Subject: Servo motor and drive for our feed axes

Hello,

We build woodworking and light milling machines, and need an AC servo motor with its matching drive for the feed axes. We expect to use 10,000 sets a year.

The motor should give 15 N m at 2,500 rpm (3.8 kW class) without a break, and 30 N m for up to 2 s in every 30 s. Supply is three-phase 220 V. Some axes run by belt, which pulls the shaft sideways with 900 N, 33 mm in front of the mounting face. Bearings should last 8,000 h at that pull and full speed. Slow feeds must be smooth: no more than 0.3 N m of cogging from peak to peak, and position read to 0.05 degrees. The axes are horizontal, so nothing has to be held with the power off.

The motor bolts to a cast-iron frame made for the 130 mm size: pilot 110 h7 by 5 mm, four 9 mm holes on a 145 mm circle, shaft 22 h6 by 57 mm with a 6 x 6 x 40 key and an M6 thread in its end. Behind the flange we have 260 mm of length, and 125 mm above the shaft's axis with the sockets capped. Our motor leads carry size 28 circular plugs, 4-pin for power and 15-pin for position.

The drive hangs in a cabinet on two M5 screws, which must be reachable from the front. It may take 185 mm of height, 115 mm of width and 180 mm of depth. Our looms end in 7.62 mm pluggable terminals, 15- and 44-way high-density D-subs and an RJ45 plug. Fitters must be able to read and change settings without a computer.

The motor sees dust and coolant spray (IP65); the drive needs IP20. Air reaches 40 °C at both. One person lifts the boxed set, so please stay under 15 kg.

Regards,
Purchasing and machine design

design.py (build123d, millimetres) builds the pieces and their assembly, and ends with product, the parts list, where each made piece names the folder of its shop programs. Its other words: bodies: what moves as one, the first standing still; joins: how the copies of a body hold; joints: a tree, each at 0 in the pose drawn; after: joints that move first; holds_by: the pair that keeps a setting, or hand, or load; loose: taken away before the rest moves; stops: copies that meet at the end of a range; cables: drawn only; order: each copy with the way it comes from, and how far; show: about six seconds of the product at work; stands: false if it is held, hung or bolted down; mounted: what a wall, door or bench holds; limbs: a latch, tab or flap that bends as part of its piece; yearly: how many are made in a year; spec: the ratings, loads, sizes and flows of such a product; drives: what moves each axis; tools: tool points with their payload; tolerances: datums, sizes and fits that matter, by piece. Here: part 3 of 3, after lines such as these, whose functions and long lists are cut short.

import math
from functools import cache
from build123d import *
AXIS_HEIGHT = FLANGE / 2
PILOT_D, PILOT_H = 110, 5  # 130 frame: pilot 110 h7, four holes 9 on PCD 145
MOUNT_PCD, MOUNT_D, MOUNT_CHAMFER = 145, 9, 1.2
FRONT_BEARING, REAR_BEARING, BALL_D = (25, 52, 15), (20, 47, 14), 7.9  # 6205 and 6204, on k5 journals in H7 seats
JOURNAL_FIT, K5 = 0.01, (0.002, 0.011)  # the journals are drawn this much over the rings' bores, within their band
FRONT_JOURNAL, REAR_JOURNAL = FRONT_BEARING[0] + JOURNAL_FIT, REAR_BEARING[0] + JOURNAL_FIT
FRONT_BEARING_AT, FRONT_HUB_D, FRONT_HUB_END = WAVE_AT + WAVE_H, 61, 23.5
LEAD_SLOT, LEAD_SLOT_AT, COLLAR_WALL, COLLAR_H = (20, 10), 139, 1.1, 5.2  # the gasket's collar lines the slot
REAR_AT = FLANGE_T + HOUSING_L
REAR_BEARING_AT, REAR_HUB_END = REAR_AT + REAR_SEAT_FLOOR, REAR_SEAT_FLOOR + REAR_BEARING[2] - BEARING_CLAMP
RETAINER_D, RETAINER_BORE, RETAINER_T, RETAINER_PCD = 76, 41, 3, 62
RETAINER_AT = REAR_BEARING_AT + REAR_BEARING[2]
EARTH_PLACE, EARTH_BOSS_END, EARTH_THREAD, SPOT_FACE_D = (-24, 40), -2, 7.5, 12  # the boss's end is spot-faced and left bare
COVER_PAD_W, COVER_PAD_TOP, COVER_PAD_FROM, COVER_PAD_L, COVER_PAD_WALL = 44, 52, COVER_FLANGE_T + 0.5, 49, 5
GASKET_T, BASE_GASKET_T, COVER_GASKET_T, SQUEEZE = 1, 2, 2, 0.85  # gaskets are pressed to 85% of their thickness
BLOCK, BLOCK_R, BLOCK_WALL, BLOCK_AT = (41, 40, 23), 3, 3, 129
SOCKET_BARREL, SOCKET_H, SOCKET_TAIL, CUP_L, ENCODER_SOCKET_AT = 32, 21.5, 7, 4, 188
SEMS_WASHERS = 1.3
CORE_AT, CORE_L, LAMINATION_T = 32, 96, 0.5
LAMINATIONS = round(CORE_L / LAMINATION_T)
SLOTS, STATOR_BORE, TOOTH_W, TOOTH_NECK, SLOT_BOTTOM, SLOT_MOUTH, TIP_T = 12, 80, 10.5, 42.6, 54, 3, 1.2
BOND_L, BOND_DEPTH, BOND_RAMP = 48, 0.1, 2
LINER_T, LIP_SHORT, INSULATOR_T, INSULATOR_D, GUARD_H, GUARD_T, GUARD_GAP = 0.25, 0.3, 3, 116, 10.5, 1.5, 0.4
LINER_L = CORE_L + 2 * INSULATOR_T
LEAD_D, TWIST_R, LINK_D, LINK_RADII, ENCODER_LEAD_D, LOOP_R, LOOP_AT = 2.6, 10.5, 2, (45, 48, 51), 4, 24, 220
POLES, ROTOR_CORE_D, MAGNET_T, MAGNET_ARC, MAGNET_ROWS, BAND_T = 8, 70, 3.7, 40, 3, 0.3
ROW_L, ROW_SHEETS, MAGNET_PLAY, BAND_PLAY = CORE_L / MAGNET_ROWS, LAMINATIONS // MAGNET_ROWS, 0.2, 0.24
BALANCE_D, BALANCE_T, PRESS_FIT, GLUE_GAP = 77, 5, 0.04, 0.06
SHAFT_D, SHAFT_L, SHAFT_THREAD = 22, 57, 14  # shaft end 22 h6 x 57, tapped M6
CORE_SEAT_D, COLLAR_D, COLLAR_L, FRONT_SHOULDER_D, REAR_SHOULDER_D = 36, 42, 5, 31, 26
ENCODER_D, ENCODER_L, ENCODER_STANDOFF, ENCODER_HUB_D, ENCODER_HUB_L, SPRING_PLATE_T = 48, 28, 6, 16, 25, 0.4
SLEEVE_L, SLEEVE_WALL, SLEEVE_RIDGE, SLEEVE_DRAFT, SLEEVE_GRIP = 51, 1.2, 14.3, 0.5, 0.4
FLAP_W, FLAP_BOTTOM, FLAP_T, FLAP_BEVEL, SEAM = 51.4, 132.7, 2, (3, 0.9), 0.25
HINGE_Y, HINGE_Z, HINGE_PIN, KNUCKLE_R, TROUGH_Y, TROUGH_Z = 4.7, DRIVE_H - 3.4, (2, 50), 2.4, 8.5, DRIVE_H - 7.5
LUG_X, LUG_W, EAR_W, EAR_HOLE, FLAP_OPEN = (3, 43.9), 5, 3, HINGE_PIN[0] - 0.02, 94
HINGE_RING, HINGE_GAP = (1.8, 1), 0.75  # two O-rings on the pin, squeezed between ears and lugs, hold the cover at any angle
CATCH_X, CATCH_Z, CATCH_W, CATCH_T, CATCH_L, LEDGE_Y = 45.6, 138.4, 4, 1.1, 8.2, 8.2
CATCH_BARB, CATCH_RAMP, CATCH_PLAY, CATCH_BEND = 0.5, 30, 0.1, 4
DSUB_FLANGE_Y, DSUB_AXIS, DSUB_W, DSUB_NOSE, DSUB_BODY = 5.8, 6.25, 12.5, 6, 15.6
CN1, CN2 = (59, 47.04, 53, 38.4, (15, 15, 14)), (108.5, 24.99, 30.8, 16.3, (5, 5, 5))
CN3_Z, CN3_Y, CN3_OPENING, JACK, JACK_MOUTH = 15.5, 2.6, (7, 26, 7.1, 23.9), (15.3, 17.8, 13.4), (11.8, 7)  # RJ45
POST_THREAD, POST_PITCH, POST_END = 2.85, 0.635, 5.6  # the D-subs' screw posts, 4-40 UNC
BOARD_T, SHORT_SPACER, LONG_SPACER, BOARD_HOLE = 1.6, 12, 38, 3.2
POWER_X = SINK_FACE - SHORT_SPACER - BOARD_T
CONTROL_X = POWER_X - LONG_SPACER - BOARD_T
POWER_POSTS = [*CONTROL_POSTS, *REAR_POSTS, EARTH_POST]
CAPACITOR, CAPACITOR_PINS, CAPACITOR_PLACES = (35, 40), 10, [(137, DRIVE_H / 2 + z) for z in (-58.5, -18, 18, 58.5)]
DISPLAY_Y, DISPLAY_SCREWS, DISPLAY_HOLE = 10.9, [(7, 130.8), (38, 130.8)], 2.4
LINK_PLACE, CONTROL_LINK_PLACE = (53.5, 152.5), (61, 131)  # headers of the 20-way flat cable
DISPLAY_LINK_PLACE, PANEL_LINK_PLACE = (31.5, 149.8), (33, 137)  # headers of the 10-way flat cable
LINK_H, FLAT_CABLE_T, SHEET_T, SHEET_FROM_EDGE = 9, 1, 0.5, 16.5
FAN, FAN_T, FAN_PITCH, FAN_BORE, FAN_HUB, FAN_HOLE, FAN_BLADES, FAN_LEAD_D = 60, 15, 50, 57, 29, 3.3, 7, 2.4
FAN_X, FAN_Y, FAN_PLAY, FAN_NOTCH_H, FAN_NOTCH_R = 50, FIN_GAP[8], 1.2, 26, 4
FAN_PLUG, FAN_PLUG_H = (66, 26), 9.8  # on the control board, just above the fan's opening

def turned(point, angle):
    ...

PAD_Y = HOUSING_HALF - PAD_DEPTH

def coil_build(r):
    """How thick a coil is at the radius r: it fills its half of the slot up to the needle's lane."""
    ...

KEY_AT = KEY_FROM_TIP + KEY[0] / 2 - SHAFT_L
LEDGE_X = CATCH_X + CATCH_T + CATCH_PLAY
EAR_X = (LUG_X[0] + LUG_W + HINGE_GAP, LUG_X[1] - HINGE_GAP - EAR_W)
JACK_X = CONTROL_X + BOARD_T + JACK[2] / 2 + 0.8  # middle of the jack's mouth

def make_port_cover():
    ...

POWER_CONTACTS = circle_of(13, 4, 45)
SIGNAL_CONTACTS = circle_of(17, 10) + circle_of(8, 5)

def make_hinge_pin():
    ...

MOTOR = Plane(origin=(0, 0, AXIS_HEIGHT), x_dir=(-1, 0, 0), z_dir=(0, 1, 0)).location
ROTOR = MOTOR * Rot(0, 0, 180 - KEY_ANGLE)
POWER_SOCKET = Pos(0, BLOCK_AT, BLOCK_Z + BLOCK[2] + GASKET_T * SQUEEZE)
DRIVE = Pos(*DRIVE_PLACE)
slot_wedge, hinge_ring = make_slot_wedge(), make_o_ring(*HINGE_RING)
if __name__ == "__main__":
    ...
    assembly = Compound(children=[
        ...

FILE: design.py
        DRIVE * Pos(0.8, HINGE_Y, HINGE_Z) * Rot(0, 90, 0) * make_hinge_pin(),  # Hinge pin-1
        *[DRIVE * Pos(x, HINGE_Y, HINGE_Z) * Rot(0, 90, 0) * hinge_ring for x in (EAR_X[0] - HINGE_GAP / 2, LUG_X[1] - HINGE_GAP / 2)],  # Hinge ring
        DRIVE * make_port_cover(),  # Port cover-1
    ])


# ---------------------------------------------------------------- product
def copies(piece, count, first=1):
    return [f"{piece}-{k}" for k in range(first, first + count)]


def made(material, finish, **more):
    return {"material": material, "finish": finish, **more}


def bought(name, material, finish, grams, **more):
    return {"bought": name, "material": material, "finish": finish, "grams": grams, **more}


def thread(d, pitch, start, end, male=False):
    return {"male": male, "d": d, "pitch": pitch, "from": [0, 0, start], "to": [0, 0, end]}


def post_threads(socket, male):
    end = POST_END if male else POST_END + 1.5
    return [{"male": male, "d": POST_THREAD, "pitch": POST_PITCH, "from": [0.8, y, DSUB_AXIS], "to": [end, y, DSUB_AXIS]} for y in (-socket[1] / 2, socket[1] / 2)]


def sems(d, length, washers="spring and plain washers"):
    """A pan head screw with captive washers."""
    return bought(f"pan head screw M{d} x {length} with captive {washers}", "steel", "nickel", round(0.006 * d * d * (length + 9), 1),
                  threads=[thread(d, {3: 0.5, 4: 0.7}[d], 0, SEMS_WASHERS - length, True)])


def put(names, way=None, travel=30, **more):
    step = {"put": [names] if isinstance(names, str) else names, **more}
    return step | {"from": way, "travel": travel} if way else step


def at(place, *point):
    return [round(v, 2) for v in (place * Pos(*point)).position]


def cable(d, finish, place, *points):
    return {"d": d, "finish": finish, "through": [["frame", at(place, *p)] for p in points]}


def on_coil(k, r, end, lift=0):
    """The crown of coil k's front (-1) or rear (1) end at the radius r; k may lie between two coils."""
    crown = CORE_L / 2 + INSULATOR_T + coil_build(r)
    return turned((r, 0, CORE_AT + CORE_L / 2 + end * (crown + lift)), k * 360 / SLOTS)


def coil_link(k, span, r, end):
    """A sleeved wire from coil k to the one span further on, clear of those between."""
    steps = 2 * span
    return cable(LINK_D, "white plastic", MOTOR, *[on_coil(k + span * j / steps, r, end, LINK_D * (0 < j < steps)) for j in range(steps + 1)])


def power_lead(finish, start, x, contact):
    """From the points start, up through the gasket's collar at x, and round the inside of the block to a solder cup: slack to lift the socket out."""
    cup = (MOTOR.inverse() * POWER_SOCKET * Pos(*POWER_CONTACTS[contact], -SOCKET_TAIL - CUP_L)).position
    first, last = math.degrees(math.atan2(LEAD_SLOT_AT - BLOCK_AT, x)), math.degrees(math.atan2(cup.Z - BLOCK_AT, cup.X))
    sweep, low, high = (last - first - 130) % 360 + 130, PAD_Y + 2 * LEAD_D, cup.Y - LEAD_D
    twist = [turned((TWIST_R, 0, low + (high - low) * (k - 1) / 6), first + sweep * k / 8) for k in range(1, 8)]
    rise = [(x, y, LEAD_SLOT_AT + 1.5) for y in (PAD_Y - COLLAR_H - 1, PAD_Y + BASE_GASKET_T)]
    return cable(LEAD_D, finish, MOTOR, *start, *rise, *[(a, y, BLOCK_AT + b) for a, b, y in twist], tuple(cup))


FRONT, REAR, LEFT, RIGHT, ABOVE, BELOW = [0, -1, 0], [0, 1, 0], [-1, 0, 0], [1, 0, 0], [0, 0, 1], [0, 0, -1]
STATOR_STACK, WEDGES = copies("Stator lamination", LAMINATIONS), copies("Slot wedge", SLOTS)
ROTOR_STACKS = [copies("Rotor core", ROW_SHEETS, 1 + row * ROW_SHEETS) for row in range(MAGNET_ROWS)]
MAGNETS, COILS, LINERS = copies("Magnet", POLES * MAGNET_ROWS), copies("Coil", SLOTS), copies("Slot liner", SLOTS)
CAPACITORS, BONDED_FROM = copies("Bus capacitor", len(CAPACITOR_PLACES)), round((CORE_L - BOND_L) / 2 / LAMINATION_T)
BLACK, PLASTIC = "#1c1c20 paint", "#3a3b42 plastic"
MADE = {
    "Housing": made("aluminium 6063-T6", BLACK),
    "Rating label": made("PET", "#d9dade plastic", flexible=True),
    "Front shield": made("aluminium A380", "aluminium", inside=BLACK),  # painted black but for its machined faces
    "Rear shield": made("aluminium A380", BLACK),
    "Encoder cover": made("aluminium A380", BLACK),
    "Connector block": made("aluminium A380", BLACK),
    "Stator lamination": made("electrical steel M400-50A", "grey steel"),
    "Rotor core": made("electrical steel M400-50A", "grey steel"),
    "Slot liner": made("PET film between aramid papers", "white plastic", flexible=True),  # class F, like the wire
    "Slot wedge": made("PPS-GF40", "white plastic"),
    "End insulator": made("PPS-GF40", "white plastic"),
    "Shaft": made("steel C45", "bright steel"),
    "Magnet band": made("stainless steel 304", "stainless steel"),
    "Balance ring": made("stainless steel 303", "stainless steel"),
    "Bearing retainer": made("steel DC01", "zinc steel"),
    "Cover gasket": made("rubber NBR", "black rubber"),
    "Block gasket": made("rubber NBR", "black rubber"),
    "Socket gasket": made("rubber NBR", "black rubber"),
    "Shaft sleeve": made("LDPE", "#e9e9ee plastic", flexible=True),
    "Heat sink": made("aluminium 6063-T6", "aluminium"),
    "Fan guard": made("galvanised steel DX51D", "zinc steel"),
    "Insulating sheet": made("PC V0", "black plastic"),
    "Case": made("PC-ABS V0", PLASTIC),
    "Front panel": made("PC-ABS V0", PLASTIC),
    "Display cover": made("PC V0", "#46474d plastic"),
    "Port cover": made("TPE", PLASTIC),
    "Power board": made("FR4", "green plastic"),
    "Control board": made("FR4", "green plastic"),
    "Display board": made("FR4", "green plastic"),
}
ENCODER = "optical encoder 48 mm, hollow shaft 9, 2500 lines with U V W, line driver, 5 V 0.15 A"
BOUGHT = {
    "Front screw": {"bought": "ISO4762 M5x20", "finish": "zinc steel"},
    "Rear screw": {"bought": "ISO4762 M5x16", "finish": "zinc steel"},
    "Retainer screw": {"bought": "ISO4762 M4x10"},
    "Hub screw": {"bought": "ISO4762 M4x12"},
    "Cover screw": {"bought": "ISO4762 M4x14", "finish": "zinc steel"},
    "Encoder screw": {"bought": "ISO7045 M3x4"},
    "Fan screw": {"bought": "TAPPING 4.2x9.5"},
    "Guard screw": sems(3, 25),
    "Earth screw": sems(4, 8, "toothed washer"),
    "Module screw": sems(4, 8),
    "Board earth screw": sems(3, 8, "toothed washer"),
    "Board screw": {"bought": "ISO7045 M3x6"},
    "Case screw": {"bought": "TAPPING 2.9x13"},
    "Display screw": {"bought": "TAPPING 2.2x6.5"},
    "Hinge pin": bought("hinge pin 2 x 50, hardened and ground", "stainless steel 420", "stainless steel", 1.2),
    "Hinge ring": {"bought": "ORING 1.8x1"},
    # The teeth bite through the sockets' paint and earth their shells; the tapped holes open into the motor.
    "Block screw": sems(3, 35, "toothed washer and a sealing patch on the thread"),
    "Socket screw": sems(3, 12, "toothed washer and a sealing patch on the thread"),
    "Front O-ring": {"bought": "ORING 119x1.5"},
    "Rear O-ring": {"bought": "ORING 117x1.5"},
    "Front bearing inner": {"bought": "BEARING 6205", "grams": 36},
    "Front bearing outer": {"bought": "BEARING 6205", "grams": 92},
    "Rear bearing inner": {"bought": "BEARING 6204", "grams": 30},
    "Rear bearing outer": {"bought": "BEARING 6204", "grams": 76},
    "Shaft seal": bought("rotary shaft seal 25 x 40 x 7, type AS, nbr", "rubber", "black rubber", 12),
    "Wave washer": bought("wave spring washer for bearing 6205, 51.6 x 43.5 x 0.6, free height 3.8, 100 N at 2.4", "spring steel", "bright steel", 2.85, flexible=True),
    "Circlip": bought("shaft circlip DIN 471 20 x 1.2, groove 19 x 1.3", "spring steel", "blackened spring steel", 1.3, flexible=True),
    "Key": bought("parallel key DIN6885 A 6 x 6 x 40, steel C45", "steel C45", "bright steel", 11),
    "Core key": bought("parallel key DIN6885 A 10 x 8 x 90, steel C45", "steel C45", "bright steel", 55),
    "Coil": bought("enamelled copper wire 2 x 0.95 mm, class F, 21 turns", "copper", "copper", 66),
    "Magnet": bought("arc magnet NdFeB N38SH, R35 x 3.7 x 31.8, 40 degrees", "NdFeB", "nickel", 23),
    "Encoder body": bought(ENCODER, "aluminium", "black plastic", 95),
    "Encoder hub": bought(ENCODER, "stainless steel", "stainless steel", 30),
    "Earth terminal": bought("crimp ring terminal M4, bare, 1.5-2.5 mm2", "copper, tinned", "tin", 0.7),
    "Power socket": bought("circular flange socket YD28, 4 pins, 500 V 25 A", "zinc", BLACK, 58, inside="brass"),
    "Encoder socket": bought("circular flange socket YD28, 15 pins, 250 V 5 A", "zinc", BLACK, 55, inside="brass"),
    "Dust cap": bought("dust cap with strap for YD28 socket", "rubber", "#26262b rubber", 7),
    "Power module": bought("IGBT power module FP50R06W2E3, 600 V 50 A, with rectifier, brake chopper and thermistor", "PBT", "white plastic", 39),
    "Fan": bought("axial fan 60 x 60 x 15, 12 V 2.2 W, 40 m3/h, 50 Pa, with lead and plug", "PBT", "black plastic", 35),
    "Bus capacitor": bought("electrolytic capacitor 680 uF 400 V, 105 C, snap-in, 35 x 40", "aluminium", "black plastic", 55),
    "Motor header": bought("pluggable terminal header 2EDGRM 7.62 mm, 4 ways, right angle, screw flanges, 400 V 20 A", "PA6", "#e4e6de plastic", 5),
    "Mains header": bought("pluggable terminal header 2EDGRM 7.62 mm, 6 ways, right angle, screw flanges, 400 V 20 A", "PA6", "#e4e6de plastic", 7),
    "Header nut": bought("brass insert M2.5 x 5 of the terminal header", "brass", "brass", 0.3),  # the headers are sold with these in them
    "Control port shell": bought("D-sub socket HD 44, right angle, with screw posts", "steel", "nickel", 8, threads=post_threads(CN1, True)),
    "Control port insert": bought("D-sub socket HD 44, right angle, with screw posts", "PBT", "#4a4b54 plastic", 12, threads=post_threads(CN1, False)),
    "Encoder port shell": bought("D-sub socket HD 15, right angle, with screw posts", "steel", "nickel", 5, threads=post_threads(CN2, True)),
    "Encoder port insert": bought("D-sub socket HD 15, right angle, with screw posts", "PBT", "#4a4b54 plastic", 6, threads=post_threads(CN2, False)),
    "Serial jack": bought("RJ45 jack 8P8C, right angle", "PBT", "black plastic", 3),

    **{name: bought(f"male-female hexagon standoff M3 x {length} + 6, 5.5 across flats, brass", "brass", "brass", round(0.22 * length, 1),
                    threads=[thread(3, 0.5, 0, -6, True), thread(3, 0.5, length, length - 7)]) for name, length in (("Short spacer", SHORT_SPACER), ("Long spacer", LONG_SPACER))},
}

product = {
    "name": "AC servo motor, 130 mm frame, with drive",
    "yearly": 10000,
    "pieces": {name: {"folder": name.lower().replace(" ", "_"), **entry} for name, entry in MADE.items()} | BOUGHT,
    "bodies": {
        "frame": ["Housing-1"],
        "rotor": ["Shaft-1", "Core key-1", *copies("Rotor core", LAMINATIONS), *MAGNETS, *copies("Magnet band", MAGNET_ROWS), *copies("Balance ring", 2), "Key-1",
                  "Front bearing inner-1", "Rear bearing inner-1", "Circlip-1", "Encoder hub-1", "Hub screw-1"],
        "sleeve": ["Shaft sleeve-1"],
        "flap": ["Display cover-1", "Hinge pin-1", *copies("Hinge ring", 2)],
        "plug": ["Port cover-1"],
    },
    # Threadlocker holds the motor's screws, but never one that earths, and the module lies on thermal paste; neither is listed
    "joins": [
        *[[a, b, "weld"] for a, b in zip(STATOR_STACK, STATOR_STACK[1:])],  # four laser seams along the stack
        *[[name, "Housing-1", "press"] for name in (STATOR_STACK[0], STATOR_STACK[-1])],
        *[[name, "Housing-1", "glue"] for name in STATOR_STACK[BONDED_FROM:-BONDED_FROM]], ["Rating label-1", "Housing-1", "glue"],
        *[[name, insulator, "tie"] for name in COILS for insulator in copies("End insulator", 2)],
        ["End insulator-1", STATOR_STACK[0], "glue"], ["End insulator-2", STATOR_STACK[-1], "glue"],  # varnish
        *[[liner, name, "glue"] for names in (COILS, WEDGES) for liner, name in zip(LINERS, names)],  # varnish
        *[[name, "Shaft-1", "press"] for name in [*copies("Balance ring", 2), "Key-1", "Core key-1", "Front bearing inner-1", "Rear bearing inner-1"]],
        *[[a, b, "weld"] for stack in ROTOR_STACKS for a, b in zip(stack, stack[1:])],
        *[[stack[k], "Shaft-1", "glue"] for stack in ROTOR_STACKS for k in (0, -1)], ["Balance ring-1", ROTOR_STACKS[-1][-1], "glue"], ["Balance ring-2", ROTOR_STACKS[0][0], "glue"],
        *[[name, ROTOR_STACKS[k // POLES][sheet], "glue"] for k, name in enumerate(MAGNETS) for sheet in (1, -2)],
        *[[f"Magnet band-{k // POLES + 1}", name, "glue"] for k, name in enumerate(MAGNETS)],
        ["Shaft seal-1", "Front shield-1", "press"], ["Circlip-1", "Shaft-1", "snap"],
        ["Dust cap-1", "Power socket-1", "press"], ["Dust cap-2", "Encoder socket-1", "press"],  # they pull off and hang on their straps
        ["Insulating sheet-1", "Heat sink-1", "glue"],  # self-adhesive
        *[[name, "Power board-1", "solder"] for name in ["Power module-1", *CAPACITORS, "Motor header-1", "Mains header-1"]],
        *[[name, "Control board-1", "solder"] for name in ("Control port insert-1", "Encoder port insert-1", "Serial jack-1")],
        *[[name, f"{header} header-1", "press"] for name, header in zip(copies("Header nut", 4), ("Motor", "Motor", "Mains", "Mains"))],
        ["Front panel-1", "Case-1", "snap"], ["Hinge pin-1", "Display cover-1", "press"],  # the pin is a light fit; the hinge's rings grip it too
    ],
    "joints": [
        {"name": "shaft", "type": "hinge", "on": "frame", "moves": "rotor", "at": [0, 0, AXIS_HEIGHT], "axis": FRONT},
        {"name": "sleeve", "type": "slide", "on": "rotor", "moves": "sleeve", "at": [0, -SHAFT_L, AXIS_HEIGHT], "axis": FRONT, "range": [0, SLEEVE_L + 15], "loose": True},
        {"name": "display cover", "type": "hinge", "on": "frame", "moves": "flap", "at": at(DRIVE, FLAP_W / 2, HINGE_Y, HINGE_Z), "axis": LEFT, "range": [0, FLAP_OPEN],
         "holds_by": ["Hinge ring-1", "Front panel-1"], "after": {"catch": CATCH_BEND}},
        {"name": "port cover", "type": "slide", "on": "frame", "moves": "plug", "at": at(DRIVE, JACK_X, CN3_Y, CN3_Z), "axis": FRONT, "range": [0, 15], "loose": True},
    ],
    "stops": [{"joint": "display cover", "at": angle, "between": ["Display cover-1", "Front panel-1"]} for angle in (0, FLAP_OPEN)],
    "limbs": [{"name": "catch", "of": "Display cover-1", "box": [[CATCH_X - 1, FLAP_T + 0.1, CATCH_Z - CATCH_W], [LEDGE_X + 1, FLAP_T + CATCH_L + 1, CATCH_Z + CATCH_W]],
               "at": at(DRIVE, CATCH_X + CATCH_T / 2, FLAP_T, CATCH_Z), "axis": ABOVE, "range": [0, CATCH_BEND]}],
    "drives": [{"joint": "shaft", "by": [STATOR_STACK[0], MAGNETS[0]], "rated": 15, "peak": 30, "speed": 2500 * 6, "brake": False}],
    "tools": [{"on": "Shaft-1", "at": [0, KEY_AT, AXIS_HEIGHT], "payload_kg": 5}],
    # Rails: mains 3 x 220 V, 17 A, at R, S, T of the six-way header, through three 20 A fuses; bus 310 V, 15 A, from the module's rectifier; 12 V, 0.83 A,
    # from the bus by the fused auxiliary supply; from it four isolated rails of 15 V for the gates, the sensing and the relay, and by the control board the
    # fan, 0.18 A, 5 V, 1 A, for encoder and display, and 3.3 V, 0.3 A, for the logic. A braking resistor hangs outside, on the six-way header.
    # The 12 V side is earthed at the boards' posts, and lies 6 mm or more from all that is live, on every layer.
    # Motor: 13.5 A from the module's six 50 A transistors by the four-way header; inside the motor by four leads of 2.5 mm2. The peak of 27.5 A is
    # allowed for 3 s in 30, which heats headers and socket as 15.5 A would. A short or earth fault trips at 60 A in a phase or 75 A in the bus, within 4 us.
    # The module's thermistor blocks the gates at 100 C, should the fan stop; at full load the sink stands at 80 C.
    # Encoder: 5 V, 0.15 A, and six pairs to the receivers at CN2; inside the motor by one screened lead.
    # Two phase currents, the bus voltage and the fault line reach the controller by the 20-way flat cable, digits and keys
    # by the 10-way one. There is no brake. The machine's stop button opens its mains contactor and CN1's enable input, which blocks the gates.
    "cables": [
        power_lead("red plastic", [on_coil(2, 51, 1), (15, 50, 141)], 6.3, 3),  # U
        power_lead("blue plastic", [on_coil(3, 48, 1), (1.2, 52, 140.8)], 2.1, 2),  # V
        power_lead("black plastic", [on_coil(4, 51, 1), (-12, 49, 141)], -2.1, 1),  # W
        power_lead("#b7c92a plastic", [(EARTH_PLACE[0] + 11, EARTH_PLACE[1], REAR_AT + EARTH_BOSS_END - 2), (-7.5, 44, 146), (-6.5, 52.5, 142.8)], -6.3, 0),  # earth
        *[coil_link(k, 3, LINK_RADII[k % 3], -1) for k in range(2, SLOTS - 1)],  # every third coil is in series
        *[coil_link(k, 1, LINK_RADII[1], 1) for k in (SLOTS - 1, SLOTS)],  # star point
        cable(ENCODER_LEAD_D, "black plastic", MOTOR, (-16, 5, RETAINER_AT + RETAINER_T + ENCODER_STANDOFF + ENCODER_L), (-18, -2, LOOP_AT - 4),
              *[turned((LOOP_R, 0, LOOP_AT), angle) for angle in range(225, 406, 45)],  # a loop behind the encoder lets the cover come off
              (4, 28, LOOP_AT - 6), (-2, 31, ENCODER_SOCKET_AT + 11), (-SIGNAL_CONTACTS[10][0], COVER_PAD_TOP + GASKET_T * SQUEEZE - SOCKET_TAIL - CUP_L, ENCODER_SOCKET_AT)),
        cable(FAN_LEAD_D, "black plastic", DRIVE, (FAN_X - FAN / 2, FAN_Y + 18, 16), (15, FAN_Y + 18, 19), (14, FAN_Y + 22, 32), (16, FAN_Y + 6, 42),  # slack to draw the fan out
              (21, FAN_PLUG[0] + 5, 41), (22, FAN_PLUG[0], 30), (CONTROL_X + BOARD_T + FAN_PLUG_H, *FAN_PLUG)),
        cable(FLAT_CABLE_T, "light grey plastic", DRIVE, (POWER_X - LINK_H, *LINK_PLACE), (30, 54, 149), (28.5, 55, 141), (28.5, 57.5, 120.5),  # 60 long: its loop takes up the headers' offset
              (24, 58.5, 116), (19.5, 59.5, 120.5), (19, 60.5, 127), (CONTROL_X + BOARD_T + LINK_H, *CONTROL_LINK_PLACE)),
        cable(FLAT_CABLE_T, "light grey plastic", DRIVE, (DISPLAY_LINK_PLACE[0], DISPLAY_Y + BOARD_T + LINK_H, DISPLAY_LINK_PLACE[1]), (29, 27, 146), (22, 38, 149),
              (21, 50, 156), (20, 67, 156), (20, 71, 151), (21, 60, 147), (21.5, 43, 141), (20.5, 35, 137.5),  # 100 long and folded: it is plugged in with the panel 60 off
              (CONTROL_X + BOARD_T + LINK_H, *PANEL_LINK_PLACE)),
    ],
    "order": [
        {"group": "stator", "steps": [
            put(STATOR_STACK[0]), *[put(name, REAR, 5) for name in STATOR_STACK[1:]],
            put(LINERS, REAR, LINER_L + 5), put("End insulator-1", FRONT), put("End insulator-2", REAR), put(COILS, in_place="wound"), put(WEDGES, REAR, LINER_L + 15)]},
        *[{"group": f"row {row + 1}", "steps": [
            put(stack[0]), *[put(name, REAR, 5) for name in stack[1:]],
            put(MAGNETS[row * POLES:(row + 1) * POLES], FRONT, ROW_L + 5), put(f"Magnet band-{row + 1}", FRONT, ROW_L + 5)]} for row, stack in enumerate(ROTOR_STACKS)],
        {"group": "rear end", "steps": [
            put("Rear shield-1"), put("Rear O-ring-1", FRONT), put("Earth terminal-1", FRONT), put("Earth screw-1", FRONT),
            put(["Rear bearing inner-1", "Rear bearing outer-1"], REAR), put("Bearing retainer-1", REAR), put(copies("Retainer screw", 3), REAR)]},
        {"group": "rotor", "steps": [  # both bearings are pressed on by their inner rings, the rear one through the retainer
            put("Shaft-1"), put("Balance ring-1", FRONT, 200), put("Core key-1", list(ROTOR.x_axis.direction), 10),
            *[put(f"@row {row}", FRONT, 200) for row in range(MAGNET_ROWS, 0, -1)], put("Balance ring-2", FRONT, 200),
            put(["Front bearing inner-1", "Front bearing outer-1"], FRONT, 90), put("@rear end", REAR, 60), put("Circlip-1", REAR)]},
        {"group": "front end", "steps": [put("Front shield-1"), put("Front O-ring-1", REAR), put("Wave washer-1", REAR)]},
        {"group": "power stage", "steps": [
            put("Power board-1"), put(CAPACITORS, LEFT), put(["Power module-1", "Motor header-1", "Mains header-1"], RIGHT), put(copies("Header nut", 4), FRONT)]},
        {"group": "controller", "steps": [
            put("Control board-1"), put(["Control port insert-1", "Control port shell-1"], RIGHT), put(["Encoder port insert-1", "Encoder port shell-1"], RIGHT), put("Serial jack-1", RIGHT)]},
        {"group": "panel", "steps": [
            put("Front panel-1"), put("Display board-1", REAR), put(copies("Display screw", 2), REAR), put("Display cover-1", FRONT), put(copies("Hinge ring", 2), ABOVE, 10),
            put("Hinge pin-1", LEFT, 55)]},
        {"group": "fan unit", "steps": [put("Fan guard-1"), put("Fan-1", ABOVE, 110), put(copies("Fan screw", 4), BELOW)]},
        {"group": "drive", "steps": [
            put("Heat sink-1"), put("Insulating sheet-1", LEFT, 70), put(copies("Short spacer", len(POWER_POSTS)), LEFT), put("@power stage", LEFT, 70),
            put(copies("Module screw", 2), LEFT, 60), put([*copies("Board screw", 2), "Board earth screw-1"], LEFT), put(copies("Long spacer", 5), LEFT),
            put("@controller", LEFT), put(copies("Board screw", 5, 3), LEFT), put("@fan unit", RIGHT, 70), put(copies("Guard screw", 2), RIGHT),
            # The fan's lead and both flat cables are plugged into the control board while it lies open.
            put("Case-1", LEFT, 70), put(copies("Case screw", 2), RIGHT), put("@panel", FRONT, 60), put("Port cover-1", FRONT)]},
        put("Housing-1"), put("@stator", FRONT, 135), put("@front end", FRONT), put(copies("Front screw", 4), FRONT),
        # The magnets pull sideways with 1 kN. A press holds the rotor by its rear shield, and a ground mandrel, screwed into the shaft's tip,
        # runs in a bush in the empty seal seat, until the front bearing and the rear spigot have entered.
        put("@rotor", REAR, 215), put(copies("Rear screw", 4), REAR), put("Shaft seal-1", FRONT, 70),
        # Phasing: direct current from U to V holds the rotor, the encoder's body is turned to the edge of its U track, and its three screws are tightened.
        put(["Encoder body-1", "Encoder hub-1"], REAR), put("Hub screw-1", REAR), put(copies("Encoder screw", 3), REAR, 40),
        put("Cover gasket-1", REAR, 55), put("Encoder cover-1", REAR, 55), put(copies("Cover screw", 4), REAR, 75),
        put("Block gasket-1", ABOVE), put("Connector block-1", ABOVE), put(copies("Socket gasket", 2), ABOVE), put(["Power socket-1", "Encoder socket-1"], ABOVE),
        put(copies("Dust cap", 2), ABOVE), put(copies("Block screw", 4) + copies("Socket screw", 4), ABOVE, 45),
        put("Rating label-1", ABOVE, 10), put("Key-1", list(ROTOR.x_axis.direction), 10), put("Shaft sleeve-1", FRONT, 60), put("@drive", LEFT),
    ],
    "show": [{"move": {"catch": CATCH_BEND}, "seconds": 0.1}, {"move": {"sleeve": SLEEVE_L + 15, "display cover": FLAP_OPEN}, "seconds": 1.1},
             {"move": {"shaft": 90, "catch": 0}, "seconds": 0.6}, {"move": {"shaft": -90}, "seconds": 0.8}, {"move": {"shaft": 1080}, "seconds": 2.4, "steady": True},
             {"move": {"catch": CATCH_BEND}, "seconds": 0.1}, {"move": {"display cover": 0}, "seconds": 0.8}, {"move": {"catch": 0}, "seconds": 0.1}],
    "tolerances": {
        "Shaft": {"features": [{"at": [d / 2, 0, z + bearing[2] / 2], "size": [round(limit - JOURNAL_FIT, 3) for limit in K5]}
                               for d, z, bearing in ((FRONT_JOURNAL, FRONT_BEARING_AT, FRONT_BEARING), (REAR_JOURNAL, REAR_BEARING_AT, REAR_BEARING))]},
        "Balance ring": {"features": [{"at": [(CORE_SEAT_D - PRESS_FIT) / 2, 0, BALANCE_T / 2], "size": [-0.025, 0]}]},  # still tight when the rotor is hot
        "Front shield": {"features": [{"at": [PILOT_D / 2, 0, -PILOT_H / 2], "size": "h7"}]},
    },
    "stands": False, "mounted": ["Front shield-1", "Heat sink-1"],
    "spec": {
        "grams": 13500,
        "volts": 220, "watts": 3800, "mates": [["Front shield-1", f"PCD {MOUNT_PCD}"]],
        "loads": [{"joint": "shaft", "newton_metres": 30}, {"on": "Shaft-1", "newtons": 900, "way": [0, 0, -1], "at": [0, KEY_AT, AXIS_HEIGHT]}],  # peak torque; a belt's pull
    },
}
